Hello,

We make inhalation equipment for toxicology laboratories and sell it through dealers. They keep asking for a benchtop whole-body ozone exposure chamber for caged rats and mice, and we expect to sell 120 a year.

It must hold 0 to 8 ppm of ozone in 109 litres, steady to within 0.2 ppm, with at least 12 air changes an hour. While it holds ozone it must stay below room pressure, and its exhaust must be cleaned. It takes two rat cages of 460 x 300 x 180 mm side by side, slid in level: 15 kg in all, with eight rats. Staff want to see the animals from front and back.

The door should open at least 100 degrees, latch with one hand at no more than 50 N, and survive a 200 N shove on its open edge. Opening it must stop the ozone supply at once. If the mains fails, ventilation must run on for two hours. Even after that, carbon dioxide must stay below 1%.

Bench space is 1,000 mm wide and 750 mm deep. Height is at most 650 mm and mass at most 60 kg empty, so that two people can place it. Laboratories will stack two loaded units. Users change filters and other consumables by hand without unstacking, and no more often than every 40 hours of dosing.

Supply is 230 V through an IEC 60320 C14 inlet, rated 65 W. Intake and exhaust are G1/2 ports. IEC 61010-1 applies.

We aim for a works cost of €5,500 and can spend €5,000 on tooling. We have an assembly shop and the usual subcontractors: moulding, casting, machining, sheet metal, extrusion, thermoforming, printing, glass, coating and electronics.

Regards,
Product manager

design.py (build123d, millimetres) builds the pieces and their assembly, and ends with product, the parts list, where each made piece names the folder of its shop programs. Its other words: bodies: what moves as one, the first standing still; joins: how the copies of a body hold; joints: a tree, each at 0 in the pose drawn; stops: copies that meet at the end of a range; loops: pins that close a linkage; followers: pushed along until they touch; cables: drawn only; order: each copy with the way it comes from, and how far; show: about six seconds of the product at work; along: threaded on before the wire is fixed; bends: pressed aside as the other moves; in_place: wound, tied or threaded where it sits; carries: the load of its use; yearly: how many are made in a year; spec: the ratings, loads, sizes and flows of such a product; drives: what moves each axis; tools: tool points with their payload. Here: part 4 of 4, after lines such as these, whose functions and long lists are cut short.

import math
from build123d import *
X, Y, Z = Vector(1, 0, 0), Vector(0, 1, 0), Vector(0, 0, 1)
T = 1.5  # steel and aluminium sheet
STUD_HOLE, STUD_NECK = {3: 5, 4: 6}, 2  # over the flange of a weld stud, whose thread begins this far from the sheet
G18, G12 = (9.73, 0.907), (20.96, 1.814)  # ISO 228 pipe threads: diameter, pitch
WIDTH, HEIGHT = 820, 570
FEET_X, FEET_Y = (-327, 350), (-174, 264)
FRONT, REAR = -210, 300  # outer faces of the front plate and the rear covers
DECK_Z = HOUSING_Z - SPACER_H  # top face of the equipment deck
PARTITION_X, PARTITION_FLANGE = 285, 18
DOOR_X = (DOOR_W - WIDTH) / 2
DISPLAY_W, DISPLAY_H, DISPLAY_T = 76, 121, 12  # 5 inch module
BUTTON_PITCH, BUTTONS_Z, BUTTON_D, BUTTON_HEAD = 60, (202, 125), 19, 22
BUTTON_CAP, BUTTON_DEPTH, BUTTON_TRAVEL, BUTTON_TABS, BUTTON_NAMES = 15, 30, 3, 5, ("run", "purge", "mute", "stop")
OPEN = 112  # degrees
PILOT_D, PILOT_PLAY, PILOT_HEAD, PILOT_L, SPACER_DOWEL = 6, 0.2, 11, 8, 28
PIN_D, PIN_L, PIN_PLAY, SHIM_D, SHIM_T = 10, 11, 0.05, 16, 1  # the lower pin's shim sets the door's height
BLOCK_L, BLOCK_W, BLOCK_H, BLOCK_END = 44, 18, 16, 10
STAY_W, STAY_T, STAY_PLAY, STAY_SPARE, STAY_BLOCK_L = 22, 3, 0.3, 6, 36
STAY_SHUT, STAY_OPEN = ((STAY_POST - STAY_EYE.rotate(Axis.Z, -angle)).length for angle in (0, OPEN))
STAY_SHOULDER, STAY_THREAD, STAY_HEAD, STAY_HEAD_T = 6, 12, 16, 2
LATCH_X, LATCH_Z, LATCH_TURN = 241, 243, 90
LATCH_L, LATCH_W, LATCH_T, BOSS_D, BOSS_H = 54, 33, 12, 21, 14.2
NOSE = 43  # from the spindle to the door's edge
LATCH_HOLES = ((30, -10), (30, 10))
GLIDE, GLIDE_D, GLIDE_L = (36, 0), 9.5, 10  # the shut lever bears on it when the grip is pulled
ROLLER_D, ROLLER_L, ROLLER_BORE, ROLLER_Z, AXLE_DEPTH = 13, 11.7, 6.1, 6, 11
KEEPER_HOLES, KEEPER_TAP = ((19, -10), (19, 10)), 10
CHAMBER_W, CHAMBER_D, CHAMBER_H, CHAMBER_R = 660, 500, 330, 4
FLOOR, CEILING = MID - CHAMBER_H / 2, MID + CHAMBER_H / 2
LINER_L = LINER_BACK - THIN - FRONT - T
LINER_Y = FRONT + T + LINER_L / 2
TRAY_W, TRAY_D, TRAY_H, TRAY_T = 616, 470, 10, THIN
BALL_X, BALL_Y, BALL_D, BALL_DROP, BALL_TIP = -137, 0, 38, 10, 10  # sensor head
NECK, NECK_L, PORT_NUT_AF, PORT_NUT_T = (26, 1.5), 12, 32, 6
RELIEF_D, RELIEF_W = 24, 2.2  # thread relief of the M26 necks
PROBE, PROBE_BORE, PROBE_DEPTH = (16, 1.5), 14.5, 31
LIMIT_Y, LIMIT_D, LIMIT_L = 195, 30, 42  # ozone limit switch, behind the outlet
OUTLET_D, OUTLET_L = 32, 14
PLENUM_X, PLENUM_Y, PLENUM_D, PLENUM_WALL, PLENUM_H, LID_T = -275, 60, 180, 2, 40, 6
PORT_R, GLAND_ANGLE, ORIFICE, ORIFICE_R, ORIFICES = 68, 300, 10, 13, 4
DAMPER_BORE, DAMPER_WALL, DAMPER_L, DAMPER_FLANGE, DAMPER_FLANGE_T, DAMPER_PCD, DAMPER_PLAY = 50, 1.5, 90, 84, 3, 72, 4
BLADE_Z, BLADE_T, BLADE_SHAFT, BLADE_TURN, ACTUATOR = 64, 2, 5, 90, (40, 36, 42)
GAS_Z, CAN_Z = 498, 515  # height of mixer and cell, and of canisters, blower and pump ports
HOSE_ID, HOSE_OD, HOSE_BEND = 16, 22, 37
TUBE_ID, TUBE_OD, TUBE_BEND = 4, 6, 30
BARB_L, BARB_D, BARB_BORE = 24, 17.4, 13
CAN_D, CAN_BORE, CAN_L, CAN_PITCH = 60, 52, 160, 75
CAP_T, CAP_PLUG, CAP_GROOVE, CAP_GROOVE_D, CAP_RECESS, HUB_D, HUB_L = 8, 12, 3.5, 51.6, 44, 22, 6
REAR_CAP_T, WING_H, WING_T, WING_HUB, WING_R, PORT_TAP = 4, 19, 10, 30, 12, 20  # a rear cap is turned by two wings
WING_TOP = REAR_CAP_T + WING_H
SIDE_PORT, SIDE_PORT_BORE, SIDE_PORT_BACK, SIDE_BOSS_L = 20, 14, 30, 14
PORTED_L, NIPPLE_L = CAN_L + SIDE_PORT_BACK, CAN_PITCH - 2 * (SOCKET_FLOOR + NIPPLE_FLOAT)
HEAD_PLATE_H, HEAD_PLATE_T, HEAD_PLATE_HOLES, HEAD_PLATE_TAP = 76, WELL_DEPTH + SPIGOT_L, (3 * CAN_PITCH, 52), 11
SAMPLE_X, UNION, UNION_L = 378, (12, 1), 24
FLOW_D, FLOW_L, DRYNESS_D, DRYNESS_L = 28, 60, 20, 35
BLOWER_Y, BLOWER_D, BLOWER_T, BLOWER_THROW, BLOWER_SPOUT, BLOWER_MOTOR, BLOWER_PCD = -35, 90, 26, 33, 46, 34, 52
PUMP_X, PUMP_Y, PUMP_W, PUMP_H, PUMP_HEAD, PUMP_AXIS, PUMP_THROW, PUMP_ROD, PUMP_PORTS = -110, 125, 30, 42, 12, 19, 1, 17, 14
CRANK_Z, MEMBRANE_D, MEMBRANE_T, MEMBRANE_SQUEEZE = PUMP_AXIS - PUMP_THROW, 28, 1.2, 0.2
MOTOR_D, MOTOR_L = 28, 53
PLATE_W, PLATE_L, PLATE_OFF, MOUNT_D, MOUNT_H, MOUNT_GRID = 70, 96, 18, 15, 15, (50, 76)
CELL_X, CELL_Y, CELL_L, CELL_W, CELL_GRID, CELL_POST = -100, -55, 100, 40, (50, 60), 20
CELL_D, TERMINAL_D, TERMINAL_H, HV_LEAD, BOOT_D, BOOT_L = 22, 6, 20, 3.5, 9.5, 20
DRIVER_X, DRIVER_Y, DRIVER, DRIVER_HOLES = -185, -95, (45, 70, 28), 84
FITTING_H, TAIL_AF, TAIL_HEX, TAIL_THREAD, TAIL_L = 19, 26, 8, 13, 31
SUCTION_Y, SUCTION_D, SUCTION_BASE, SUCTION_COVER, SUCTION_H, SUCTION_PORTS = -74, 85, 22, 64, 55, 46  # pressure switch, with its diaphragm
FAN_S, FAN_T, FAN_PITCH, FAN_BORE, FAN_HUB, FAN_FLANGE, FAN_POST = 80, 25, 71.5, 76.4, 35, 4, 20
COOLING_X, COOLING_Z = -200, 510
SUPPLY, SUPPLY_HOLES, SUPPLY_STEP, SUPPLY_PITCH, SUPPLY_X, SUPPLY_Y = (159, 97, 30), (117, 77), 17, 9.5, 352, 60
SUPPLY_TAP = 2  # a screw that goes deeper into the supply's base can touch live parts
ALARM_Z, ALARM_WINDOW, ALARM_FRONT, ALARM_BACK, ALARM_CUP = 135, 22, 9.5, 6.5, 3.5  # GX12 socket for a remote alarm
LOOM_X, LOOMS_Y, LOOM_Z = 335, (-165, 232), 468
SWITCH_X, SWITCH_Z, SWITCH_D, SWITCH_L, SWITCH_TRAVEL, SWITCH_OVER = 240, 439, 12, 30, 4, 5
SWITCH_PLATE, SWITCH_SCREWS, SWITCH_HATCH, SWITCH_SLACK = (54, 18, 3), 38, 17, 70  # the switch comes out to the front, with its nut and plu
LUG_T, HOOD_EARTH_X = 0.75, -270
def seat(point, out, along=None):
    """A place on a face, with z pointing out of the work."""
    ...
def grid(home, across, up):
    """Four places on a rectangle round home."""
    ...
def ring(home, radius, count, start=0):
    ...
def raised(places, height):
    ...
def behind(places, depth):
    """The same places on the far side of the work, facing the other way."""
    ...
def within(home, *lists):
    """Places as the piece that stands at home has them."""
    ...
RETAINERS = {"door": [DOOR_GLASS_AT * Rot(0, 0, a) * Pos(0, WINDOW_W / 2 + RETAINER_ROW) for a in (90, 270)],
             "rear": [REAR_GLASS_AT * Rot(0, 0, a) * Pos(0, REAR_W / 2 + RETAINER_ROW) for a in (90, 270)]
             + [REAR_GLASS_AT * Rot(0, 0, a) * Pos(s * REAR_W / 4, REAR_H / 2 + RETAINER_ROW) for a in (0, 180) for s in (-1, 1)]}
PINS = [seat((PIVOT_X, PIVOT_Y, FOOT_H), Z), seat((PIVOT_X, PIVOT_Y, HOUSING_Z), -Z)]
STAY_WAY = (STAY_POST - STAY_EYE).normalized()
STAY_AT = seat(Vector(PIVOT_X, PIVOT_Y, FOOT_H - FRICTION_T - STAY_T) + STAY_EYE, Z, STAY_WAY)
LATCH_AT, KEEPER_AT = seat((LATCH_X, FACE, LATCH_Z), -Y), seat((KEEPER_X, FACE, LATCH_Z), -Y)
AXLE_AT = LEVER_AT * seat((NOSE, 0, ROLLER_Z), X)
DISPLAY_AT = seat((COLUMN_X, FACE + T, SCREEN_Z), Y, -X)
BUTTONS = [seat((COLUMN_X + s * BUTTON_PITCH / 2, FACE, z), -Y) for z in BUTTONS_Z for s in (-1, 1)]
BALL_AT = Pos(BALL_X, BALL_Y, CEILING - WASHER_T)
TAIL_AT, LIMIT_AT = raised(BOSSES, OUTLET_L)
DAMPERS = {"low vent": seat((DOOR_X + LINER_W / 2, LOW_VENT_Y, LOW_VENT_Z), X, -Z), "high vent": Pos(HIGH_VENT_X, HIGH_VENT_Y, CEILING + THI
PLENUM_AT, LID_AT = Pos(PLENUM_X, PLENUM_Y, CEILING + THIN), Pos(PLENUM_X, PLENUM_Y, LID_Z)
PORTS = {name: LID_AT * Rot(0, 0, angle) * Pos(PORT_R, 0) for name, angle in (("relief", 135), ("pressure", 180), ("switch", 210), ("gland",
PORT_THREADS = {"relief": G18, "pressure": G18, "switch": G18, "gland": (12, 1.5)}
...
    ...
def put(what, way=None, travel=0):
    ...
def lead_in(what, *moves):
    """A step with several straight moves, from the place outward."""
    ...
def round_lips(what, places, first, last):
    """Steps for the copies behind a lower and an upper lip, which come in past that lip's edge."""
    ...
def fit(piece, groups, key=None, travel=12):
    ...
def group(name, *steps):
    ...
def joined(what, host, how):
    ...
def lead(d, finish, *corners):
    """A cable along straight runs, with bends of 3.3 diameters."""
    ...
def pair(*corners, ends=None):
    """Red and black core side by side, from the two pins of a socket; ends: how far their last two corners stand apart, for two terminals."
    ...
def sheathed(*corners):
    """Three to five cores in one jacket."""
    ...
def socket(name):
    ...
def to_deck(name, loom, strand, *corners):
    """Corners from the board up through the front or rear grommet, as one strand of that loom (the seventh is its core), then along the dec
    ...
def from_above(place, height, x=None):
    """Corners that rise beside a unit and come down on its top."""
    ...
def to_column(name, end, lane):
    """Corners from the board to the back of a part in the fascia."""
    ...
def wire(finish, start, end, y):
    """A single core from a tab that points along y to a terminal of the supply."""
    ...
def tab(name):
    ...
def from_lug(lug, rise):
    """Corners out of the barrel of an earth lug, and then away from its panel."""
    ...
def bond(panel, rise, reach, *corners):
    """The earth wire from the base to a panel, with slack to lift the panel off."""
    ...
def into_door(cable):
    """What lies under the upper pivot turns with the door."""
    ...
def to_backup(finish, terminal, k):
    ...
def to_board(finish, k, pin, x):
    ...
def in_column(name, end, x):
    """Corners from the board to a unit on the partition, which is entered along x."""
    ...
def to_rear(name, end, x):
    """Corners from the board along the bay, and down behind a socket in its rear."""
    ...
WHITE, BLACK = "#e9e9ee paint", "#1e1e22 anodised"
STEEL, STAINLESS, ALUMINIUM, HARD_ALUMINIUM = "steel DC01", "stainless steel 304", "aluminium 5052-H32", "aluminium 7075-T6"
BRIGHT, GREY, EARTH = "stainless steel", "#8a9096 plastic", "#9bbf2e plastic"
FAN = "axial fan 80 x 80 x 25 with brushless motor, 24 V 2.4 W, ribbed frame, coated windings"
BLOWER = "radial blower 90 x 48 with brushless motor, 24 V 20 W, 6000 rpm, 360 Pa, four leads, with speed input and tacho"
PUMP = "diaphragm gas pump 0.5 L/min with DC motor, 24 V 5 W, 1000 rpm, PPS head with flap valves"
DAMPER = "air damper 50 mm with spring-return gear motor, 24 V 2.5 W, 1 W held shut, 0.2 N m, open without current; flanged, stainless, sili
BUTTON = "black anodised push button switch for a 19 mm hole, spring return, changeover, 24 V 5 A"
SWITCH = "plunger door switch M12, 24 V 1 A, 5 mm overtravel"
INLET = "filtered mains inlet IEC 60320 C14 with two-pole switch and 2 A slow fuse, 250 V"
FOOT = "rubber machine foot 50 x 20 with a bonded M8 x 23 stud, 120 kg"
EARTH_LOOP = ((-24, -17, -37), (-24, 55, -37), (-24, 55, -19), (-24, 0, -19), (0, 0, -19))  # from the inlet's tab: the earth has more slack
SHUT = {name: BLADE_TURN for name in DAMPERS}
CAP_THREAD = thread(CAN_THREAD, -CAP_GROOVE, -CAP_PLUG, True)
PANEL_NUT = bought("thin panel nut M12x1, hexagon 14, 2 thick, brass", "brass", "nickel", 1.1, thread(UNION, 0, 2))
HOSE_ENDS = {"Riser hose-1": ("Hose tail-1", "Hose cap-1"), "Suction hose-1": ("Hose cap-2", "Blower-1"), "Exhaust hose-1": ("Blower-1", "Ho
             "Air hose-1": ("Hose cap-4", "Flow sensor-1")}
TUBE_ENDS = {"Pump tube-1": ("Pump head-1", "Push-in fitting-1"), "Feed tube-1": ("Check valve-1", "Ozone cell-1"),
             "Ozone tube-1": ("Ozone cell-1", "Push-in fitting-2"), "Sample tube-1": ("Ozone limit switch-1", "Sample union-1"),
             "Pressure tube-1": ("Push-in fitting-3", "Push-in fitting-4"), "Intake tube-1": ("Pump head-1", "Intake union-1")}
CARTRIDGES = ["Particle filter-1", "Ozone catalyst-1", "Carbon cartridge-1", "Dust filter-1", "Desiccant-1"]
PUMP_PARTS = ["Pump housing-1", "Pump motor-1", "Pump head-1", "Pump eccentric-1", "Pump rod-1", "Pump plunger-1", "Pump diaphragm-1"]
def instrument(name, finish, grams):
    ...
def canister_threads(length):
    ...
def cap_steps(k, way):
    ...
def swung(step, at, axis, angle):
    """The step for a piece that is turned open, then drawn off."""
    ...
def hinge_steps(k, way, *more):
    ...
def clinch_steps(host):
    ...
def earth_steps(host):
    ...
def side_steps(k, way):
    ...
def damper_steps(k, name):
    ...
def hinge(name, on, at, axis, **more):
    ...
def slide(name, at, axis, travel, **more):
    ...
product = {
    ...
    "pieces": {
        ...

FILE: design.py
        "Column fascia": made("column_fascia", STEEL, WHITE),
        "Column end": made("column_end", STEEL, WHITE),
        "Display strap": made("display_strap", ALUMINIUM, "aluminium"),
        "Display pad": made("display_pad", "foam", "black foam"),
        "Door skin": made("door_skin", STEEL, WHITE),
        "Door end": made("door_end", STEEL, WHITE),
        "Latch stile": made("latch_stile", STEEL, WHITE),
        "Hinge block": made("hinge_block", "mild steel S235", WHITE),
        "Inner skin": made("inner_skin", STAINLESS, BRIGHT),
        "Reveal": made("reveal", STAINLESS, BRIGHT),
        "Retainer": made("retainer", STAINLESS, BRIGHT),
        "Hinge plate": made("hinge_plate", STAINLESS, BRIGHT),
        "Pivot pin": made("pivot_pin", STAINLESS, BRIGHT),
        "Hinge spacer": made("hinge_spacer", "aluminium 6061-T6", "aluminium"),
        "Stay": made("stay", STAINLESS, BRIGHT),
        "Stay block": made("stay_block", "mild steel S235", WHITE, threads=[thread(8, BLOCK_H, 0)]),
        "Latch base": made("latch_base", HARD_ALUMINIUM, BLACK, threads=[thread(8, BOSS_H, 0), *tapped(5, [Pos(*p, LATCH_T) for p in (*LATCH_HOLES, GLIDE)], LATCH_T)]),
        "Latch lever": made("latch_lever", HARD_ALUMINIUM, BLACK, threads=tapped(5, [seat((NOSE, 0, ROLLER_Z), X)], AXLE_DEPTH)),
        "Latch roller": made("latch_roller", "acetal (POM)", "black plastic"),
        "Latch backing": made("latch_backing", STEEL, WHITE),
        "Keeper": made("keeper", HARD_ALUMINIUM, BLACK, threads=tapped(5, [seat((*p, 0), -Z) for p in KEEPER_HOLES], KEEPER_TAP)),
        "Liner tub": made("liner_tub", STAINLESS, BRIGHT),
        "Liner roof": made("liner_roof", STAINLESS, BRIGHT),
        "Front plate": made("front_plate", STAINLESS, BRIGHT),
        "Switch plate": made("switch_plate", STAINLESS, BRIGHT),
        "Rear wall": made("rear_wall", STAINLESS, BRIGHT),
        "Tray": made("tray", STAINLESS, BRIGHT),
        "Tray end": made("tray_end", STAINLESS, BRIGHT),
        "Tray guide": made("tray_guide", STAINLESS, BRIGHT),
        "Baffle": made("baffle", STAINLESS, BRIGHT),
        "Outlet boss": made("outlet_boss", STAINLESS, BRIGHT, threads=[thread(G12, OUTLET_L, 0)]),
        "Plenum": made("plenum", STAINLESS, BRIGHT),
        "Plenum lid": made("plenum_lid", STAINLESS, BRIGHT, threads=[t for name, at in PORTS.items() for t in tapped(PORT_THREADS[name], within(LID_AT, [at]), LID_T)]),
        "Diffuser": made("diffuser", STAINLESS, BRIGHT),
        "Sensor head": made("sensor_head", "PVC", "black plastic", threads=[thread(NECK, NECK_L, RELIEF_W, True), thread(PROBE, NECK_L, 0)]),
        "Mixing vessel": made("mixing_vessel", "PTFE", "white plastic",
            threads=tapped(G12, within(LID_AT, [AIR_PORT]), 10) + tapped(G18, within(LID_AT, [OZONE_PORT]), 10)),
        "Canister": made("canister", "PVC", GREY, threads=canister_threads(CAN_L)),
        "Ported canister": made("ported_canister", "PVC", GREY, threads=canister_threads(PORTED_L)),
        "Nipple": made("nipple", "PVC", GREY),
        "Side boss": made("side_boss", "PVC", GREY, threads=[thread(G18, SIDE_BOSS_L, 0)]),
        "Head plate": made("head_plate", "PVC", GREY, threads=tapped(4, within(HEAD_PLATE_AT, HEAD_PLATE_SEATS), HEAD_PLATE_TAP)),
        "Hose cap": made("hose_cap", "PVC", "dark grey plastic", threads=[CAP_THREAD]),
        "Dryer cap": made("dryer_cap", "PVC", "dark grey plastic", threads=[CAP_THREAD, thread(G18, CAP_T + HUB_L, 0)]),
        "Port cap": made("port_cap", "PVC", "dark grey plastic", threads=[CAP_THREAD, thread(G12, WING_TOP, WING_TOP - PORT_TAP)]),
        "Blind cap": made("blind_cap", "PVC", "dark grey plastic", threads=[CAP_THREAD]),
        "Canister rack": made("canister_rack", ALUMINIUM, "aluminium"),
        "Blower bracket": made("blower_bracket", STAINLESS, BRIGHT),
        "Pump plate": made("pump_plate", STAINLESS, BRIGHT),
        "Supply carrier": made("supply_carrier", ALUMINIUM, "aluminium"),
        "Controller board": made("controller_board", "FR4", "green plastic"),
        "Door pane": bought("toughened glass 599 x 349 x 5, edges ground", "glass", "clear", 2610),
        "Rear pane": bought("toughened glass 624 x 334 x 5, edges ground", "glass", "clear", 2600),
        "Door glazing seal": bought("silicone glazing channel for 5 mm glass, joined to a ring 604 x 354", "silicone", "grey rubber", 175, flexible=True),
        "Rear glazing seal": bought("silicone glazing channel for 5 mm glass, joined to a ring 629 x 339", "silicone", "grey rubber", 175, flexible=True),
        "Reveal bead": bought("neutral-cure RTV silicone sealant, a bead of 5 x 5", "silicone", "grey rubber", 42),
        "Door gasket": bought("hollow silicone D gasket 12 x 10, wall 1.2, 30 Shore A, self-adhesive, joined to a ring 644 x 354", "silicone", "grey rubber", 95, flexible=True),
        "Door buffer": {"bought": "FOOT 12x6", "finish": "grey rubber"},
        "Foot": bought(FOOT, "rubber", "black rubber", 40),
        "Foot stud": bought(FOOT, "zinc steel", "zinc steel", 36, thread(8, 0, 23, True)),
        "Foot nut": bought("serrated flange nut M8, class 8, zinc plated, DIN 6923", "steel, class 8", "zinc steel", 7.9, thread(8, 0, 8)),
        "Display": bought("serial touch display module 5 inch, 5 V 1.5 W", "glass", "#2b2d31 plastic", 130),
        "Button": bought(BUTTON, "aluminium", BLACK, 13, thread((BUTTON_D, 1), 0, -16, True)),
        "Button cap": bought(BUTTON, "aluminium", BLACK, 2),
        "Button nut": bought(BUTTON, "nickel brass", "nickel", 3.5, thread((BUTTON_D, 1), 0, 3)),
        "Bush": bought("flanged plain bush 10 x 12 x 10, flange 18, plastic", "filled pa6 with solid lubricant", "dark grey plastic", 0.71),
        "Shim ring": bought("shim ring 10 x 16 x 1, stainless, DIN 988", STAINLESS, BRIGHT, 1),
        "Stay screw": bought("low-head shoulder screw 10 x 6, M8, head 16 x 2, hardened alloy steel, nickel plated, with locking patch", "hardened steel, 36 HRC", "nickel", 11,
            thread(8, 0, -STAY_THREAD, True)),
        "Friction washer": bought("thrust washer 10 x 18 x 1, plastic", "acetal (POM)", "white plastic", 0.25),
        "Stay shim": bought("shim ring 10 x 16 x 0.2, stainless, DIN 988", STAINLESS, BRIGHT, 0.2),
        "Clocking pin": standard("ISO2338 4x35"),
        "Latch pin": bought("hardened dowel pin 5 m6 x 16, steel, ISO 8734", "hardened steel, 60 HRC", "ground steel", 2.5),
        "Spacer dowel": bought("hardened dowel pin 6 m6 x 28, steel, ISO 8734", "hardened steel, 60 HRC", "ground steel", 6.2),
        "Pilot pin": bought("projection weld pin 6 x 8, head 11 x 2, steel", "mild steel S235", "steel", 3.3),
        "Wave washer": bought("wave spring washer 10 x 16 x 0.2, for 10 mm shaft, 30 N", "spring steel", "bright steel", 0.187, flexible=True),
        "Glide": bought("slotted pan head screw M5 x 10, ISO 1580, acetal", "acetal (POM)", "black plastic", 0.5, thread(5, 0, -GLIDE_L, True)),
        "Spindle": bought("shoulder screw 10 x 12, M8, ISO 7379, stainless A2-70, with locking patch", STAINLESS, BRIGHT, 22, thread(8, 0, -13, True)),
        "Roller axle": bought("shoulder screw 6 x 12, M5, ISO 7379, stainless A2-70, with locking patch", STAINLESS, BRIGHT, 6.4, thread(5, 0, -9.5, True)),
        "Thumb nut": standard("DIN466 M4"),
        "Thumb screw": bought("knurled thumb screw M4 x 35, low, head 16 x 3.5", STAINLESS, BRIGHT, 8.3, thread(4, 0, -35, True)),
        "Sealing washer": bought("flat sealing washer 26 x 32 x 1.2, FKM", "rubber FKM", "black rubber", 0.6),
        "Probe": bought("potted probe M16 with FKM face seal and a plug on its lead, for ozone 0-20 ppm, temperature and humidity, 5 V 0.1 W", "pvdf", "white plastic", 18,
            thread(PROBE, 0, -10, True)),
        "Ozone limit switch": bought("ozone limit switch G1/2 with its own cell, 24 V 0.5 W; its 1 A contact opens at 10 ppm or on a fault", "pvdf", "white plastic", 60,
            thread(G12, 0, -TAIL_THREAD, True)),

        "Flow sensor": bought("thermal air flow sensor 50 L/min, G1/2 to hose 16 mm, 5 V 0.05 W", "pps", "black plastic", 45, thread(G12, 0, -TAIL_THREAD, True)),
        "Dryness sensor": bought("in-line humidity sensor G1/8, male to female, 5 V 0.01 W", "pvdf", "white plastic", 16, thread(G18, 0, -6, True),
            thread(G18, DRYNESS_L, DRYNESS_L - 8)),
        "Sample union": bought("self-sealing bulkhead coupling M12 x 1 with push-in port for 6 mm tube, PVDF and FKM", "pvdf", "white plastic", 5, thread(UNION, 0, -12, True)),
        "Union nut": PANEL_NUT,
        "Intake union": bought("bulkhead union M12 x 1 with two push-in ports for 6 mm tube, PVDF", "pvdf", "white plastic", 5, thread(UNION, 0, -12, True)),
        "Fan stud": bought("tapped weld stud 6 x 20, M4, ISO 13918 IT, stainless", STAINLESS, BRIGHT, 3.5, thread(4, FAN_POST, FAN_POST - 11)),
        "Cell standoff": bought("male-female hexagon standoff M4 x 20 + 8, 7 across flats, stainless", STAINLESS, BRIGHT, 6.4,
            thread(4, 0, -8, True), thread(4, CELL_POST, CELL_POST - 10)),
        "Fan frame": bought(FAN, "pbt, glass-filled", "black plastic", 44),
        "Fan rotor": bought(FAN, "pbt, glass-filled", "dark grey plastic", 30),
        "Vessel O-ring": {"bought": "ORING 45x2", "material": "rubber FKM"},
        "Cap O-ring": {"bought": "ORING 51x2", "material": "silicone"},  # 50 Shore A, with PTFE grease
        "Damper O-ring": {"bought": "ORING 55x2", "material": "silicone"},
        "Vent damper": bought(DAMPER, STAINLESS, BRIGHT, 330),
        "Damper blade": bought(DAMPER, STAINLESS, BRIGHT, 35),
        "Relief valve": instrument("vacuum relief valve 200 Pa, PVDF and FKM, G1/8", "white plastic", 12),
        "Pressure transmitter": instrument("pressure transmitter 250 Pa either way, 5 V 0.05 W, G1/8", "#2f5f9e plastic", 45),
        "Pressure switch": bought("differential pressure switch 20 to 300 Pa, set to 20, 85 across, silicone diaphragm, two G1/8 ports, 24 V 1 A", "PC", GREY, 130,
            *tapped(G18, within(SUCTION_AT, [SUCTION_PORT, ROOM_PORT]), 8), *tapped(3, within(SUCTION_AT, raised(SUCTION_SCREWS, -T)), 5.5)),
        "Gland": bought("potted cable gland M12 x 1.5, PVDF, IP68", "pvdf", "white plastic", 6, thread(PORT_THREADS["gland"], 0, -7, True)),
        "Check valve": bought("check valve G1/8 with push-in port for 6 mm tube, PVDF and FKM", "pvdf", "white plastic", 8, thread(G18, 0, -6, True)),
        "Push-in fitting": bought("push-in fitting G1/8, 6 mm tube, straight, PVDF", "pvdf", "white plastic", 4, thread(G18, 0, -6, True)),
        "Hose tail": bought("hose barb fitting G1/2, hose 16 mm, straight, stainless", "stainless steel 316", BRIGHT, 66, thread(G12, 0, -TAIL_THREAD, True)),
        "Particle filter": bought("pleated particle filter cartridge H13, 51 x 136, with silicone end gaskets and pull tab", "ptfe", "white plastic", 45),
        "Ozone catalyst": bought("manganese oxide honeycomb catalyst 51 x 136, with silicone end gaskets and pull tab", "ceramic", "#3b3029 plastic", 150),
        "Carbon cartridge": bought("activated carbon honeycomb 51 x 136, with silicone end gaskets and pull tab", "carbon", "black plastic", 120),
        "Dust filter": bought("pleated dust filter cartridge G4, 51 x 136, with silicone end gaskets and pull tab", "pp", "white plastic", 30),
        "Desiccant": bought("indicating silica gel cartridge 51 x 136, with silicone end gaskets and pull tab", "silica gel", "#d98a2b plastic", 200),
        "Port nut": bought("thin lock nut M26 x 1.5, hexagon 32, 6 thick, PVC", "PVC", GREY, 3, thread(NECK, 0, PORT_NUT_T)),
        "Blower": bought(BLOWER, "pbt", "black plastic", 150, *tapped(3, behind(ring(Pos(), BLOWER_PCD / 2, 3, 90), 0), 5)),
        "Impeller": bought(BLOWER, "pbt", "white plastic", 18),
        "Rubber mount": bought("anti-vibration mount 15 x 15, bonded M4 stud and tapped plate", "rubber", "black rubber", 7.6,
            thread(4, 0, -10, True), thread(4, MOUNT_H, MOUNT_H - 4.5)),
        "Pump housing": bought(PUMP, "pps", "black plastic", 30, *tapped(3, within(PUMP_AT, raised(PUMP_SCREWS, -T)), 5.5)),
        "Pump motor": bought(PUMP, "zinc steel", "zinc steel", 115),
        "Pump head": bought(PUMP, "pps", "#e3b320 plastic", 25),
        "Pump eccentric": bought(PUMP, "steel", "steel", 10),
        "Pump rod": bought(PUMP, "pps", "grey plastic", 2),
        "Pump plunger": bought(PUMP, "pps", "white plastic", 1),
        "Pump diaphragm": bought(PUMP, "rubber FKM", "black rubber", 1.3, flexible=True),
        "Pump filter": bought("plug-in intake filter for a 6 mm push-in port", "pp", "white plastic", 3),
        "Ozone cell": bought("quartz corona ozone tube 100 mg/h, 5 W, in a finned heat sink", "aluminium", "aluminium", 190),
        "Terminal boot": bought("silicone high-voltage boot for a 6 mm terminal, 15 kV", "silicone", "red rubber", 1.2),
        "Ozone driver": bought("shielded high-voltage driver for an ozone tube, 24 V 6 W, potted", "aluminium", "#23262b paint", 140),
        **{name[:-2]: bought(f"spiral-reinforced silicone hose 16 x 22, {length} long", "silicone", "#d9e2e6 rubber", round(0.21 * length), flexible=True, tube=HOSE_OD)
           for name, length in zip(HOSE_ENDS, (365, 155, 90, 745))},
        **{name[:-2]: bought(f"PTFE tube 4 x 6, {length} long", "PTFE", "white plastic", round(0.034 * length), flexible=True, tube=TUBE_OD)
           for name, length in zip(TUBE_ENDS, (150, 305, 190, 250, 95, 145))},
        "Hose clamp": bought("spring band hose clamp 22 mm, stainless", "stainless spring steel 301", BRIGHT, 5, flexible=True),
        "Large grommet": bought("rubber grommet for a 35 mm hole, 35 x 28, 1.5 mm panel", "rubber", "black rubber", 3.8, flexible=True),
        "Grommet": bought("rubber grommet for a 20 mm hole, 20 x 15, 1.5 mm panel", "rubber", "black rubber", 1.9, flexible=True),
        "Wire saddle": bought("self-adhesive wire saddle 24 x 29, nylon", "pa6", "white plastic", 2.2),
        "Power supply": bought("enclosed power supply 24 V 150 W, 6.5 A, 159 x 97 x 30", "aluminium", "aluminium", 480,
            *tapped(3, behind(grid(Pos(), *SUPPLY_HOLES), 0), SUPPLY_TAP)),
        "Backup supply": bought("DC UPS 24 V 5 A with a LiFePO4 battery of 77 Wh, cell protection and thermistor, mains-fail contact and shut-down input", "aluminium",
            "#23262b paint", 800),
        "Mains inlet": bought(INLET, "pa6", "black plastic", 28),
        "Mains rocker": bought(INLET, "pc", "red plastic", 1.5),
        "Alarm socket": bought("GX aviation connector, 12 mm panel socket, 3 pins, 125 V, 5 A", "zinc alloy, nickel plated", "nickel", 6.1, thread(UNION, 0, ALARM_FRONT, True)),
        "Alarm nut": PANEL_NUT,
        "Board standoff": standard("STANDOFF M3x10"),
        "Door switch": bought(SWITCH, "pbt", "black plastic", 8, thread((SWITCH_D, 1), 0, -12, True)),
        "Switch plunger": bought(SWITCH, "pbt", "white plastic", 1),
        "Switch nut": PANEL_NUT,
        "Earth lug": bought("bare ring lug for an M4 stud, crimped on 1.5 mm2", "copper, tinned", "tin", 0.6),
        "Clinch nut M4": standard("CLINCH M4"),
        "Hardened clinch nut": {**standard("CLINCH M4"), "material": "hardened stainless steel A286"},  # for sheet up to 90 HRB
        "Clinch nut M5": standard("CLINCH M5"),
        "Clinch stud": standard("STUD M4x10"),
        "Screw M3x6": standard("ISO7380 M3x6"),
        "Supply screw": standard("ISO7380 M3x3"),
        "Inlet screw": standard("ISO10642 M3x10"),
        "Screw M4x6": standard("ISO7380 M4x6"),
        "Cell screw": standard("ISO7380 M4x10"),
        "Head plate screw": standard("ISO7380 M4x10"),
        "Mount screw": standard("ISO7380 M4x5"),
        "Vessel stud": bought("weld stud M4 x 16, ISO 13918 PT, stainless", STAINLESS, BRIGHT, 1.5, thread(4, STUD_NECK, 16, True)),
        "Fan screw": standard("ISO7380 M4x35"),
        "Screw M5x12": standard("ISO7380 M5x12"),
        "Post screw": standard("ISO7380 M5x8"),
        "Washer M4": standard("ISO7089 M4"),
        "Washer M5": standard("ISO7089 M5"),
        "Lower hinge screw": standard("ISO4017 M5x12"),
        "Upper hinge screw": standard("ISO4017 M5x35"),
        "Stainless stud": bought("weld stud M4 x 8, ISO 13918 PT, stainless", STAINLESS, BRIGHT, 0.8, thread(4, STUD_NECK, 8, True)),
        "Aluminium stud": bought("weld stud M4 x 10, ISO 13918 PT, aluminium AlMg3", ALUMINIUM, "aluminium", 0.3, thread(4, STUD_NECK, 10, True)),
        "Stud M4": bought("weld stud M4 x 10, ISO 13918 PT, steel 4.8, copper plated", "mild steel S235", "copper plated steel", 0.9, thread(4, STUD_NECK, 10, True)),
        "Stud M3": bought("weld stud M3 x 8, ISO 13918 PT, steel 4.8, copper plated", "mild steel S235", "copper plated steel", 0.45, thread(3, STUD_NECK, 8, True)),
        "Washer nut": bought("hexagon nut M4 with a captive serrated lock washer of 10, stainless", STAINLESS, BRIGHT, 1.3, thread(4, 0.9, 4.1)),
        "Lock nut M4": standard("ISO10511 M4"),
        "Nut M3": standard("ISO4032 M3"),
        "Washer M3": standard("ISO7089 M3"),
    },
    "bodies": {
        "cabinet": ["Base pan-1"],
        "door": ["Door skin-1", *names("Door end", 2), "Latch stile-1", *names("Hinge block", 2), "Inner skin-1", *names("Reveal", 2), "Door pane-1",
                 "Door glazing seal-1", "Door gasket-1", "Reveal bead-1", "Glide-1", *of("Earth lug", LUGS, "Door skin-1"), *of("Washer nut", WASHER_NUTS, "Door skin-1"),
                 "Stay block-1", "Stay screw-1", *names("Friction washer", 2), "Stay shim-1", "Wave washer-2",
                 "Latch base-1", "Latch backing-1", "Latch pin-1", "Wave washer-1", "Spindle-1", *of("Bush", BUSHES, "door"),
                 *of("Retainer", RETAINERS, "door"), *of("Stud M4", STEEL_STUDS, "Door skin-1"), *of("Washer nut", WASHER_NUTS, "door"),
                 *of("Clinch nut M4", NUTS_M4, "Door skin-1"), *of("Screw M4x6", SCREWS_M4, "door"), *of("Screw M5x12", SCREWS_M5, "latch")],
        "stay": ["Stay-1"],
        "latch": ["Latch lever-1", "Roller axle-1", *of("Bush", BUSHES, "lever")],
        "roller": ["Latch roller-1"],
        "mixing fan": ["Fan rotor-1"],
        "cooling fan": ["Fan rotor-2"],
        "blower": ["Impeller-1"],
        "pump": ["Pump eccentric-1"],
        "pump rod": ["Pump rod-1"],
        "diaphragm": ["Pump plunger-1"],
        **{name: [f"Damper blade-{k + 1}"] for k, name in enumerate(DAMPERS)},
        "door switch": ["Switch plunger-1"],
        **{f"{name} button": [f"Button cap-{k + 1}"] for k, name in enumerate(BUTTON_NAMES)},
    },
    "joins": [
        # Spot welds
        *joined(names("Corner tie", 4) + names("Bearer", 2) + names("Post", 4) + names("Pilot pin", 2) + ["Inlet bracket-1"], "Base pan-1", "weld"),
        *joined(names("Roof stiffener", 2) + names("Corner angle", 2), "Top housing-1", "weld"),
        ["Latch backing-1", "Door skin-1", "weld"], ["Latch backing-2", "Column fascia-1", "weld"],
        # TIG seams, tight on the liner, the tray and the reveal, ground flush on door and column
        *joined(["Liner roof-1", "Front plate-1", "Rear wall-1", *names("Outlet boss", 2), *names("Tray guide", 2)], "Liner tub-1", "weld"),
        *joined(names("Tray end", 2), "Tray-1", "weld"),
        *joined(["Front plate-1", "Rear wall-1", "Plenum-1"], "Liner roof-1", "weld"), ["Plenum lid-1", "Plenum-1", "weld"],
        *joined(names("Door end", 2) + names("Hinge block", 2), "Door skin-1", "weld"), *joined(names("Column end", 2), "Column fascia-1", "weld"),
        *joined(names("Reveal", 2), "Inner skin-1", "weld"), ["Reveal-1", "Reveal-2", "weld"],
        ["Stay block-1", "Door skin-1", "weld"], ["Stay block-2", "Base pan-1", "weld"],
        ["Latch stile-1", "Door skin-1", "weld"], ["Latch stile-1", "Door end-2", "weld"], *[[f"Pivot pin-{k}", f"Hinge plate-{k}", "weld"] for k in (1, 2)],
        # Capacitor-discharge studs and clinched parts
        *[j for piece, groups, how in (("Stainless stud", STAINLESS_STUDS, "weld"), ("Stud M4", STEEL_STUDS, "weld"), ("Aluminium stud", ALUMINIUM_STUDS, "weld"),
            ("Clinch nut M4", NUTS_M4, "press"), ("Hardened clinch nut", HARD_NUTS, "press"), ("Clinch nut M5", NUTS_M5, "press"), ("Clinch stud", CLINCH_STUDS, "press"))
          for host in groups for j in joined(of(piece, groups, host), host, how)],
        *joined(names("Stud M3", 4), "Column fascia-1", "weld"), *joined(names("Board standoff", 6), "Partition-1", "press"),
        *joined(names("Vessel stud", 3) + names("Fan stud", 4), "Plenum lid-1", "weld"),
        # Pressed into reamed holes
        *[[f"Bush-{k}", f"Hinge block-{k}", "press"] for k in (1, 2)], ["Clocking pin-1", "Head plate-1", "press"],
        ["Bush-3", "Latch lever-1", "press"], ["Latch pin-1", "Latch base-1", "press"], *joined(names("Spacer dowel", 2), "Hinge spacer-1", "press"),
        # Solvent cement on PVC
        *joined(names("Canister", 2) + names("Ported canister", 3), "Head plate-1", "glue"),
        *joined(names("Ported canister", 2), "Nipple-1", "glue"), ["Side boss-1", "Ported canister-3", "glue"],
        # Bedded in RTV silicone, or self-adhesive
        ["Door glazing seal-1", "Door skin-1", "glue"], ["Rear glazing seal-1", "Rear wall-1", "glue"], ["Door gasket-1", "Inner skin-1", "glue"],
        *joined([*names("Reveal", 2), "Door glazing seal-1"], "Reveal bead-1", "glue"), *joined(names("Door buffer", 2), "Front plate-1", "glue"),
        ["Display pad-1", "Display strap-1", "glue"], *joined(names("Wire saddle", len(SADDLES)), "Deck-1", "glue"),
        ["Tray-1", "Liner tub-1", "rests"],
        # Hoses are stretched over their barbs; tubes and the pump's filter are caught by push-in collets and come out again
        *[[line, end, "press"] for line, ends in {**HOSE_ENDS, **TUBE_ENDS}.items() for end in ends], ["Pump filter-1", "Intake union-1", "press"],
        ["Terminal boot-1", "Ozone cell-1", "press"],
        *[[f"Hose clamp-{2 * k + j}", line, "clamp"] for k, line in enumerate(HOSE_ENDS) for j in (1, 2)],
    ],
    "joints": [
        hinge("door", "cabinet", PINS[0], -Z, range=[0, OPEN], after={"latch": LATCH_TURN}, holds_by="hand"),
        hinge("stay", "door", STAY_AT, Z),
        hinge("latch", "door", LATCH_AT, Y, range=[0, LATCH_TURN], holds_by=["Wave washer-1", "Latch lever-1"]),
        hinge("roller", "latch", AXLE_AT, X),
        hinge("mixing fan", "cabinet", FANS[0], -Z),
        hinge("cooling fan", "cabinet", FANS[1], -Y),
        hinge("blower", "cabinet", BLOWER_AT, -X),
        hinge("pump", "cabinet", PUMP_AT * Pos(0, 0, PUMP_AXIS), Y),
        hinge("pump rod", "pump", PUMP_AT * Pos(0, 0, CRANK_Z), Y),
        slide("diaphragm", PUMP_AT * Pos(0, 0, PUMP_H), Z, [0, 2 * PUMP_THROW]),
        *[hinge(name, "cabinet", at * Pos(0, 0, BLADE_Z), at.x_axis.direction, range=[0, BLADE_TURN]) for name, at in DAMPERS.items()],
        slide("door switch", SWITCH_AT, -Y, [-SWITCH_OVER, SWITCH_TRAVEL]),
        *[slide(f"{name} button", at, Y, [0, BUTTON_TRAVEL]) for name, at in zip(BUTTON_NAMES, BUTTONS)],
    ],
    "loops": [{"between": ["pump rod", "diaphragm"], "at": list((PUMP_AT * Pos(0, 0, CRANK_Z + PUMP_ROD)).position), "axis": list(Y)},
              {"between": ["stay", "cabinet"], "type": "slot", "at": list(spot(STAY_AT, STAY_SHUT, 0, STAY_T / 2)), "axis": list(Z), "along": list(STAY_WAY)}],
    "bends": [["Pump diaphragm-1", "Pump plunger-1"]],
    "followers": [{"joint": "door switch", "between": ["Switch plunger-1", "Inner skin-1"], "toward": 1}],
    "stops": [{"joint": "door", "at": 0, "between": ["Door gasket-1", "Front plate-1"]},
              {"joint": "door", "at": OPEN, "between": ["Stay-1", "Stay screw-2"]},
              *[{"joint": "latch", "at": angle, "between": ["Latch lever-1", "Latch pin-1"]} for angle in (0, LATCH_TURN)]],
    "drives": [{"joint": "mixing fan", "by": ["Fan frame-1", "Fan rotor-1"], "rated": 0.004, "peak": 0.008, "speed": 18000},
               {"joint": "cooling fan", "by": ["Fan frame-2", "Fan rotor-2"], "rated": 0.004, "peak": 0.008, "speed": 18000},
               {"joint": "blower", "by": ["Blower-1", "Impeller-1"], "rated": 0.02, "peak": 0.04, "speed": 36000},
               {"joint": "pump", "by": ["Pump motor-1", "Pump eccentric-1"], "rated": 0.025, "peak": 0.08, "speed": 6000},
               *[{"joint": name, "by": [f"Vent damper-{k + 1}", f"Damper blade-{k + 1}"], "rated": 0.2, "peak": 0.3, "speed": 45} for k, name in enumerate(DAMPERS)]],
    "tools": [{"on": "Tray-1", "at": [DOOR_X, LINER_Y, FLOOR + TRAY_T], "payload_kg": 15}],
    # Two loaded cages on the tray; a second, loaded unit with its feet over the roof stiffeners
    "carries": [{"on": ["Tray-1"], "newtons": 150}, {"on": names("Roof stiffener", 2), "newtons": 710}],
    # Rails: mains 230 V 0.4 A, from the fused two-pole inlet to the supply. Its earth goes to a stud of its own in the base, and from the base
    #   a wire goes to the supply, the deck and each coated panel; from the deck to the housing, and down the upper pivot into the door.
    #   Liner, partition and the ozone cell's heat sink are screwed on bare.
    #   The inlet sits on a bracket of the frame, so no mains wire moves with a cover.
    #   24 V, 6.5 A from the supply through the backup supply to the board, fused there at 4 A; 2 A with all loads on.
    #   5 V, 1 A from the board's step-down converter, behind a 1 A fuse of its own.
    #   If mains or supply fails, the backup's contact sounds the alarm and stops the ozone; its 77 Wh run blower, mixing fan, dampers and board,
    #   27 W, for 2.8 hours. Then the dampers spring open.
    # Blower, 0.8 A: on a 2 A fuse of its own, with speed input and tacho; the input is pulled up from its own 24 V, so with a dead controller it runs at full speed.
    # On a 1.5 A fuse, each on a MOSFET with a flyback diode and its own two-core lead: cooling fan 0.1 A, pump 0.2 A, the two dampers 0.1 A each,
    #   and behind the stop button and the door switch the mixing fan, 0.1 A.
    # Ozone driver, 0.25 A: dosed in pulses by a MOSFET, behind the relay and the chain of stop button, door switch, pressure switch and ozone limit switch.
    #   The relay holds itself in through its own contact: once any link has opened, only the run button brings it back, whatever the controller does.
    # Remote alarm, 24 V 1 A: the volt-free changeover of a second relay, on three cores to the rear socket. The controller holds it in while all is well,
    #   so any alarm, a dead controller or a flat battery drops it.
    # Each lead has a plug at the board, coded by its job: the generator's, the blower's and the chain's fit no other socket. Mixing fan, probe, door switch
    #   and the door's earth wire have a second one at their far end. The plugs aren't drawn
    # 5 V loads: display (serial, on a fast 0.75 A fuse); probe, flow sensor and dryness sensor (I2C, four cores) and pressure transmitter (analogue,
    #   three cores), each on a resettable 0.1 A fuse. Purge and mute buttons: one analogue input.
    #   Low flow, a stalled blower or a lost sensor stops the ozone and gives both alarms; a wet feed asks for a new desiccant.
    #   Without flow the dampers are let go as soon as the ozone has decayed, after ten minutes at most; without power or controller, at once.
    "cables": [
        *[lead(2, finish, tab(pole), tab(pole) * Pos(0, 0, -14), tab(f"{pole} in") * Pos(0, 0, -14), tab(f"{pole} in")) for finish,
            pole in (("brown plastic", "L"), ("blue plastic", "N"))],
        wire("brown plastic", tab("L out"), 0, 220), wire("blue plastic", tab("N out"), 1, 220),
        lead(2.4, EARTH, *from_lug(BASE_EARTHS["inlet"], 35), *[tab("earth") * Pos(*p) for p in EARTH_LOOP], tab("earth")),
        lead(2.4, EARTH, *from_lug(BASE_EARTHS["supply"], 45), *[SUPPLY_AT * supply_terminal(2) * Pos(0, 0, z) for z in (28, 2.5)]),
        bond("Service cover-1", 280, 29, (322, REAR - 31.5, 301.5)), bond("Deck-1", 200, 200), bond("Side panel-2", 150, 29, (378, -142, 170)),
        bond("Column fascia-1", 70, 39), bond("Side panel-1", 38, 29, (-350, -30, 60), (-378, -30, 60)), bond("Rear frame-1", 33, 29, (-230, 235, 55), (-230, 268, 55)),
        into_door(lead(2.4, EARTH, *from_lug(LUGS["Deck-1"][2], 42), PINS[1] * Pos(0, 0, -22), PINS[1] * Pos(0, 0, 80), *from_lug(LUGS["Door skin-1"][0], 30)[::-1])),
        lead(2.4, EARTH, *from_lug(LUGS["Deck-1"][1], 35), *[(HOOD_EARTH_X - 110, FEET_Y[1], z) for z in (486, 530)], *from_lug(LUGS["Roof stiffener-2"][0], 24)[::-1]),
        to_backup("red plastic", 5, 0), to_backup("black plastic", 3, 1), to_board("black plastic", 2, 2, 364), to_board("red plastic", 3, -2, 345),
        *sheathed(*in_column("backup", spot(BACKUP_AT * backup_socket(), 0, 0, 2.5), 350)),
        *sheathed(*in_column("limit", spot(LIMIT_AT, 0, -45, 25), 356), LIMIT_AT * Pos(0, -LIMIT_D / 2, 25)),
        *sheathed(*to_column("display", DISPLAY_AT * Pos(0, 0, DISPLAY_T + 7), -190)),
        *[core for k, (name, at) in enumerate(zip(BUTTON_NAMES, BUTTONS))
          for core in pair(*to_column(name, at * Pos(BUTTON_TABS / (2 if name == "stop" else -2), 0, -BUTTON_DEPTH - 7), -195 + 8 * k), ends=X * BUTTON_TABS)],
        *pair(socket("door"), socket("door") + X * 22, GROMMETS["partition"][0] * Pos(0, 0, 32), GROMMETS["partition"][0] * Pos(0, 0, SWITCH_X - SWITCH_SLACK - PARTITION_X - T),
              *[SWITCH_AT * Pos(x, 0, -SWITCH_L - 25) for x in (-SWITCH_SLACK, 0)], SWITCH_AT * Pos(0, 0, -SWITCH_L), ends=X * 4),
        *pair(*to_deck("pressure switch", 0, 0, *[SUCTION_AT * Pos(x, y, SUCTION_H - 15) for x, y in ((-60, LOOM_Z - CAN_Z), (-60, 0), (-SUCTION_COVER / 2, 0))]), ends=X * 4),
        *sheathed(*to_deck("pressure", 0, 1, *from_above(PORTS["pressure"], 50, PLENUM_X - 75))),
        *sheathed(*to_deck("probe", 0, 2, (BALL_X - 8, BALL_Y - 25, LOOM_Z + 10), (BALL_X, BALL_Y, LOOM_Z + 10), BALL_AT * Pos(0, 0, NECK_L + 12))),
        *pair(*to_deck("generator", 0, 3, DRIVER_AT * Pos(15, -DRIVER[1] / 2, LOOM_Z - DECK_Z - 4)), ends=X * 4),
        *pair(*to_deck("mixing fan", 0, 4, *from_above(PORTS["gland"], 21)[:3], PORTS["gland"] * Pos(0, 0, -LID_T - FAN_POST - FAN_T / 2),
                       LID_AT * Rot(0, 0, GLAND_ANGLE) * Pos(FAN_S / 2, 0, -LID_T - FAN_POST - FAN_T / 2)), ends=Vector(1.5, 1, 0)),
        *sheathed(*to_deck("flow", 0, 5, *[AIR_PORT * Pos(x, z, FLOW_L - 10) for x, z in ((50, LOOM_Z - GAS_Z), (50, 0), (FLOW_D / 2, 0))])),
        *sheathed(*to_deck("blower", 0, 6, (90, BLOWER_Y, LOOM_Z), (90, BLOWER_Y, CAN_Z), BLOWER_AT * Pos(0, 0, -22))),
        *pair(*to_deck("high vent", 1, 0, *[DAMPERS["high vent"] * Pos(DAMPER_BORE / 2 + ACTUATOR[0] + x, 0, BLADE_Z) for x in (25, 0)]), ends=Z * 4),
        *pair(*in_column("low vent", spot(DAMPERS["low vent"], DAMPER_BORE / 2 + ACTUATOR[0] / 2, 0, BLADE_Z + ACTUATOR[2] / 2), 392), ends=Y * 4),
        *sheathed(*to_rear("alarm", spot(ALARM_AT, 0, 0, -ALARM_BACK - ALARM_CUP), 385)),
        *pair(*to_deck("pump", 1, 2, *[PUMP_AT * Pos(0, PUMP_W / 2 + MOTOR_L + y, PUMP_AXIS) for y in (22, 7)]), ends=X * 20),
        *sheathed(*to_deck("dryness", 1, 4, *[DRYNESS_AT * Pos(x, z, 20) for x, z in ((-55, LOOM_Z - CAN_Z), (-55, 0), (-DRYNESS_D / 2, 0))])),
        *pair(*to_deck("cooling fan", 1, 5, (COOLING_X + 70, REAR - 16, COOLING_Z), FANS[1] * Pos(FAN_S / 2, 0, FAN_T / 2)), ends=Z * 2),
        # High-voltage lead and its return, away from the looms
        lead(HV_LEAD, "red rubber", DRIVER_AT * Pos(0, 25, DRIVER[2]), DRIVER_AT * Pos(0, 25, 92), BOOT_AT * Pos(0, 0, DECK_Z + 92 - BOOT_AT.position.Z),
             BOOT_AT * Pos(0, 0, TERMINAL_H - CELL_D / 2)),
        lead(2.4, "black rubber", DRIVER_AT * Pos(10, 10, DRIVER[2]), DRIVER_AT * Pos(10, 10, GAS_Z - DECK_Z), (CELL_X - CELL_W / 2, DRIVER_Y + 10, GAS_Z)),
    ],
    # Clinch nuts and studs go into the flat blanks, before folding and coating; here they stand in the order of their pieces
    # Pipe threads are sealed with PTFE tape; the screws of pump, blower and latch are set with threadlocker.
    "order": group(
        "cabinet",
        # Frame
        put("Base pan-1"), clinch_steps("Base pan-1"), put(names("Pilot pin", 2), Z, 10), put(names("Corner tie", 4), Z, 25), put(names("Bearer", 2), Z, 60), put(names("Post", 4), Z, 40),
        put("Inlet bracket-1", Z, 30), put("Stay block-2", Z, 30),
        fit("Clinch nut M4", NUTS_M4, "Base pan-1", 4), [step for host in ["Base pan-1", *names("Post", 4)] for step in fit("Clinch nut M5", NUTS_M5, host, 4)],
        # The lower hinge goes on while the frame lies on its back
        hinge_steps(1, Z, put("Shim ring-1", Z, 14)), put("@hinge 1", -Z, 14), put(names("Washer M5", 4), -Z, 5), put(names("Lower hinge screw", 4), -Z, 14),
        [put([f"Foot-{k}", f"Foot stud-{k}"], -Z, 30) for k in range(1, 5)], put(names("Foot nut", 4), Z, 30), earth_steps("Base pan-1"),
        put(["Mains inlet-1", "Mains rocker-1"], Y, 40), put(names("Inlet screw", 2), Y, 15), fit("Nut M3", NUTS_M3, "inlet"),
        put("Alarm socket-1", -Y, 15), put("Alarm nut-1", Y, 12),
        group("partition", put("Partition-1"), fit("Clinch nut M4", NUTS_M4, "Partition-1", 4), put(names("Board standoff", 6), -X, 12), put(of("Grommet", GROMMETS, "partition"), X, 10),
              put("Controller board-1", X, 20), fit("Screw M3x6", SCREWS_M3, "board"), put("Backup supply-1", X, 20), fit("Screw M4x6", SCREWS_M4, "backup")),
        put("@partition", Z, 40), fit("Screw M4x6", SCREWS_M4, "partition"),
        # Liner
        group("liner", put("Liner tub-1"), put(names("Outlet boss", 2), X, 20), put(names("Tray guide", 2), -Y, LINER_L + 5), fit("Stainless stud", STAINLESS_STUDS, "Liner tub-1"),
              group("lid", put("Plenum lid-1"), put(names("Vessel stud", 3), Z, 20), put(names("Fan stud", 4), -Z, 20)),
              group("roof", put("Liner roof-1"), fit("Stainless stud", STAINLESS_STUDS, "Liner roof-1"), put("Plenum-1", Z, 20), put("@lid", Z, 20)), put("@roof", Z, 20),
              put("Rear wall-1", Y, 20), put("Front plate-1", -Y, 20), fit("Stainless stud", STAINLESS_STUDS, "Rear wall-1"),
              fit("Hardened clinch nut", HARD_NUTS, "Front plate-1", 4),
              # An endless glazing channel is stretched round its pane
              group("rear pane", put("Rear pane-1"), {"put": ["Rear glazing seal-1"], "in_place": "opened"}), put("@rear pane", Y, 20),
              put(of("Retainer", RETAINERS, "rear"), Y, 20), fit("Washer nut", WASHER_NUTS, "rear"),
              group("sensor head", put("Sensor head-1"), put("Sealing washer-1", Z, 20)), put("@sensor head", -Z, 20),
              put("Port nut-1", Z, 12), put("Probe-1", Z, 35),
              put(["Fan frame-1", "Fan rotor-1"], -Z, 50), fit("Fan screw", FAN_SCREWS, "mixing", 40), put("Diffuser-1", -Z, 20), put(names("Thumb screw", 2), -Z, 40),
              lead_in("Baffle-1", X * -60, Z * -60, Y * -CHAMBER_D), put(names("Washer M4", 2), -X, 12), put(names("Thumb nut", 2), -X, 20),
              put(names("Door buffer", 2), -Y, 10)),
        lead_in("@liner", Z * 11.5, Y * (-CHAMBER_D - 30)), put(["Hose tail-1", "Ozone limit switch-1"], X, 20),

        # The deck is built on a bench
        group("deck", put("Deck-1"), fit("Clinch nut M4", NUTS_M4, "Deck-1", 4), fit("Clinch nut M5", NUTS_M5, "Deck-1", 4),
              clinch_steps("Deck-1"), earth_steps("Deck-1"),
              put([*of("Grommet", GROMMETS, "deck"), *names("Large grommet", 2)], Z, 10), put("Sample union-1", Y, 30), put("Union nut-1", -Y, 30),
              put(["Fan frame-2", "Fan rotor-2"], -Y, 20), fit("Fan screw", FAN_SCREWS, "cooling", 40), put(names("Lock nut M4", 4), -Y, 15),
              put("Canister rack-1", Z, 20), fit("Screw M4x6", SCREWS_M4, "rack"),
              put(names("Wire saddle", len(SADDLES)), Z, 10), put(names("Rubber mount", 4), Z, 15),
              group("pump", put("Pump plate-1"), put(PUMP_PARTS, Z, 20), fit("Screw M3x6", SCREWS_M3, "pump"), put("Intake tube-1", Y, 20)),
              put("@pump", Z, 20), put(names("Mount screw", 4), Z, 10),
              # The nut is held behind the wall, and the union goes through it onto the tube
              lead_in("Union nut-2", Y * -4, Z * 60), put("Intake union-1", Y, 40),
              put(names("Cell standoff", 4), Z, 12), put("Ozone cell-1", Z, 20), put(names("Cell screw", 4), Z, 12), put("Terminal boot-1", Z, 12),
              put("Ozone driver-1", Z, 20), fit("Screw M4x6", SCREWS_M4, "driver")),
        put("@deck", Z, 40), put(names("Post screw", 3), Z, 12), fit("Screw M4x6", SCREWS_M4, "deck"), fit("Screw M4x6", SCREWS_M4, "liner"),
        *[damper_steps(k + 1, name) for k, name in enumerate(DAMPERS)],
        group("switch", put("Switch plate-1"), put(["Door switch-1", "Switch plunger-1"], -Y, 40), put("Switch nut-1", Y, 35)),
        put("@switch", -Y, 40), fit("Screw M4x6", SCREWS_M4, "switch"),
        # The nipple clocks the first two canisters, which go into the head plate while its cement is still wet
        group("dryer", put("Ported canister-3"), put("Side boss-1", -X, 10)),
        group("head plate", put("Head plate-1"), put("Clocking pin-1", -Y, 15)),
        group("canisters", put("Ported canister-1"), put("Nipple-1", -X, 10), put("Ported canister-2", -X, 10), put("@head plate", Y, 15),
              put(names("Canister", 2), -Y, 15), put("@dryer", -Y, 20), put("Push-in fitting-1", -X, 10),
              *[cap_steps(k, -Y) for k in range(len(CANS))], put("Dryness sensor-1", -Y, 10), put("Check valve-1", -Y, 10)),
        lead_in("@canisters", Y * -5, Z * 100), put(names("Head plate screw", 4), Y, 12), put("Exhaust hose-1", -Y, BARB_L + 2),
        group("blower", put("Blower bracket-1"), put(["Blower-1", "Impeller-1"], X, 30), fit("Screw M3x6", SCREWS_M3, "blower")),
        lead_in("@blower", SPOUT * -(BARB_L + 2), Z * 100), fit("Screw M4x6", SCREWS_M4, "blower"),
        put("Vessel O-ring-1", Z, 10), put("Mixing vessel-1", Z, 20), fit("Washer nut", WASHER_NUTS, "vessel"), put("Flow sensor-1", -Y, 15), put("Push-in fitting-2", X, 12),
        put(["Relief valve-1", "Pressure transmitter-1", "Push-in fitting-3", "Gland-1"], Z, 12),
        group("pressure switch", put("Blower bracket-2"), put("Pressure switch-1", X, 20), fit("Screw M3x6", SCREWS_M3, "suction"), put("Push-in fitting-4", Y, 12)),
        put("@pressure switch", Z, 100), fit("Screw M4x6", SCREWS_M4, "suction"),
        # Hoses and tubes are bent and pushed on at both ends; the clamps ride on their hoses, and are opened with pliers and slid home
        [{"put": [line], "in_place": "threaded"} for line in {**HOSE_ENDS, **TUBE_ENDS} if line not in ("Exhaust hose-1", "Intake tube-1")],
        {"put": names("Hose clamp", 2 * len(HOSE_ENDS)), "in_place": "opened"},
        # Control column
        group("column", put("Column fascia-1"), put("Latch backing-2", Y, 60), put(names("Stud M3", 4), Y, 12), fit("Stud M4", STEEL_STUDS, "Column fascia-1"),
              put("Column end-1", -X, 10), put("Column end-2", X, 10),
              round_lips(of("Clinch nut M4", NUTS_M4, "Column fascia-1"), COLUMN_SCREWS, Y * -4, Y * 30),
              earth_steps("Column fascia-1"), put("Display-1", Y, 60), group("strap", put("Display strap-1"), put("Display pad-1", -Y, 20)), put("@strap", Y, 60),
              put(names("Washer M3", 4), Y, 12), fit("Nut M3", NUTS_M3, "strap"),
              [put([f"Button-{k}", f"Button cap-{k}"], -Y, 45) for k in range(1, 5)], put(names("Button nut", 4), Y, 45),
              put("Keeper-1", -Y, 10), fit("Screw M5x12", SCREWS_M5, "keeper", 15)),
        put("@column", -Y, 20), lead_in(of("Screw M4x6", SCREWS_M4, "column"), Y * 12, Z * 60, X * 120),
        group("supply", put("Supply carrier-1"), put("Power supply-1", Z, 10), put(names("Supply screw", 4), -Z, 8)),
        lead_in("@supply", Z * 30, X * 120), lead_in(of("Washer nut", WASHER_NUTS, "supply"), Z * 30, X * 120),
        # Door
        group("door", put("Door skin-1"), fit("Stud M4", STEEL_STUDS, "Door skin-1"), put(names("Hinge block", 2), -X, 50),
              lead_in("Stay block-1", Z * 25, Y * 30),
              put("Latch stile-1", X, 30), put("Latch backing-1", X, 30), put("Door end-1", -X, 10), put("Door end-2", X, 10),
              round_lips(of("Clinch nut M4", NUTS_M4, "Door skin-1"), INNER_SCREWS, Y * -4, Y * 30), fit("Bush", BUSHES, "door"),
              earth_steps("Door skin-1"),
              group("door pane", put("Door pane-1"), {"put": ["Door glazing seal-1"], "in_place": "opened"}), put("@door pane", Y, 60),
              put(of("Retainer", RETAINERS, "door"), Y, 60), fit("Washer nut", WASHER_NUTS, "door"),
              group("latch", put("Latch base-1"), put("Latch pin-1", -Y, 15), put("Glide-1", -Y, 15)), put("@latch", -Y, 10), fit("Screw M5x12", SCREWS_M5, "latch", 60),
              group("inner skin", put("Inner skin-1"), put("Reveal-1", -Y, 10), put("Reveal-2", -Y, 10), put("Door gasket-1", Y, 10)),
              put("@inner skin", Y, 45), fit("Screw M4x6", SCREWS_M4, "door"), {"put": ["Reveal bead-1"], "in_place": "poured"}),
        group("tray", put("Tray-1"), put("Tray end-1", Y, 10), put("Tray end-2", -Y, 10)), put("@tray", -Y, CHAMBER_D),
        # The door is lowered ajar onto the lower pin, which then carries it; the upper hinge drops in from above
        swung(lead_in("@door", Z * PIN_L, Y * -60), PINS[0], -Z, 20),
        group("spacer", put("Hinge spacer-1"), put(names("Spacer dowel", 2), Z, SPACER_DOWEL)), put("@spacer", Z, 50),
        hinge_steps(2, -Z), put("@hinge 2", Z, 20), put(names("Washer M5", 4, 5), Z, 5), put(names("Upper hinge screw", 4), Z, 40),
        # The stay is screwed on from below, over the bench's edge
        put(["Friction washer-1", "Friction washer-3"], -Z, 10), *[put(name, -Z, 10) for name in ("Friction washer-2", "Stay shim-1", "Wave washer-2", "Stay-1")],
        *[put(name, -Z, 10) for name in ("Friction washer-4", "Stay shim-2", "Wave washer-3")], put(names("Stay screw", 2), -Z, 20),
        group("lever", put("Latch lever-1"), fit("Bush", BUSHES, "lever", 20), put("Latch roller-1", X, 10), put("Roller axle-1", X, 25)),
        put("Wave washer-1", -Y, 10), swung(put("@lever", -Y, 30), LATCH_AT, Y, LATCH_TURN), put("Spindle-1", -Y, 35),
        # Covers
        side_steps(1, -X), side_steps(2, X), fit("Screw M4x6", SCREWS_M4, "sides"),
        group("rear frame", put("Rear frame-1"), fit("Stud M4", STEEL_STUDS, "Rear frame-1"), earth_steps("Rear frame-1")),
        put("@rear frame", Y, 20), fit("Screw M4x6", SCREWS_M4, "rear"), put(names("Anchor bracket", 2), Y, 50), fit("Screw M5x12", SCREWS_M5, "anchor", 15),
        group("service cover", put("Service cover-1"), fit("Stud M4", STEEL_STUDS, "Service cover-1"), earth_steps("Service cover-1")),
        put("@service cover", Y, 40), fit("Screw M4x6", SCREWS_M4, "cover"),
        group("housing", put("Top housing-1"), fit("Clinch nut M5", NUTS_M5, "Top housing-1", 4),
              [lead_in(f"Corner angle-{k}", (Y + way) * 8, Y * 24, Z * -100) for k, way in ((1, X), (2, -X))],
              put(names("Roof stiffener", 2), -Z, 100), fit("Aluminium stud", ALUMINIUM_STUDS, "Roof stiffener-2"), earth_steps("Roof stiffener-2")),
        put("@housing", Z, 110), fit("Screw M4x6", SCREWS_M4, "housing"), fit("Screw M5x12", SCREWS_M5, "stack", 15),
        # The cartridges go in last, from behind, as they are changed in use
        put("Pump filter-1", Y, 20), put(CARTRIDGES, Y, PORTED_L), *[cap_steps(len(CANS) + k, Y) for k in range(len(CANS))],
    )["steps"],
    "show": [{"move": {"latch": LATCH_TURN}, "seconds": 0.7}, {"move": {"door": OPEN}, "seconds": 1.5}, {"move": {"door": 0}, "seconds": 1.5},
        {"move": {"latch": 0}, "seconds": 0.7},
             {"move": {"run button": BUTTON_TRAVEL}, "seconds": 0.2}, {"move": {"run button": 0}, "seconds": 0.2},
             {"move": {**SHUT, "mixing fan": 1440, "cooling fan": 1440, "blower": 2160, "pump": 1080}, "seconds": 2, "steady": True}],
    # At 27 L/min, fifteen changes an hour, the intake holds the chamber 30 to 45 Pa under the room, and the blower works against 220 Pa in all.
    # It stands behind the catalyst, and the check valve ahead of the cell, so all that carries ozone lies under room pressure.
    # 8 ppm takes 26 of the cell's 100 mg/h; the desiccant takes up 0.3 g an hour and lasts about 70 hours of dosing.
    # The mixing fan only stirs the sealed chamber: in at the diffuser's slots, out at its rim and along the ceiling.
    # With the dampers open, the warmth of eight rats, 3 K over a height of 0.37 m, draws about 7 L/min in low and out high: 0.7% of CO2 at most.
    "spec": {"size": [WIDTH, 630, HEIGHT], "grams": 57000,
             "volts": 230, "watts": 65, "mates": [[cap, "G1/2"] for cap in names("Port cap", 2)],
             "flows": [{"of": "air", "in": list(REAR_CAPS[3].position), "out": list(REAR_CAPS[2].position), "open": SHUT, "bore": 6},
                       {"of": "air", "in": list((INTAKE_AT * Pos(0, 0, 22)).position), "out": list((LID_AT * Pos(0, 0, 20)).position), "bore": 2},
                       *[{"of": "air", "in": list(spot(at, 0, DAMPER_BORE / 4, DAMPER_L - 5)), "out": list(spot(at, 0, 0, 10)),
                          "open": {name: 0}, "shut": {name: BLADE_TURN}, "bore": 20} for name, at in DAMPERS.items()]]},
}
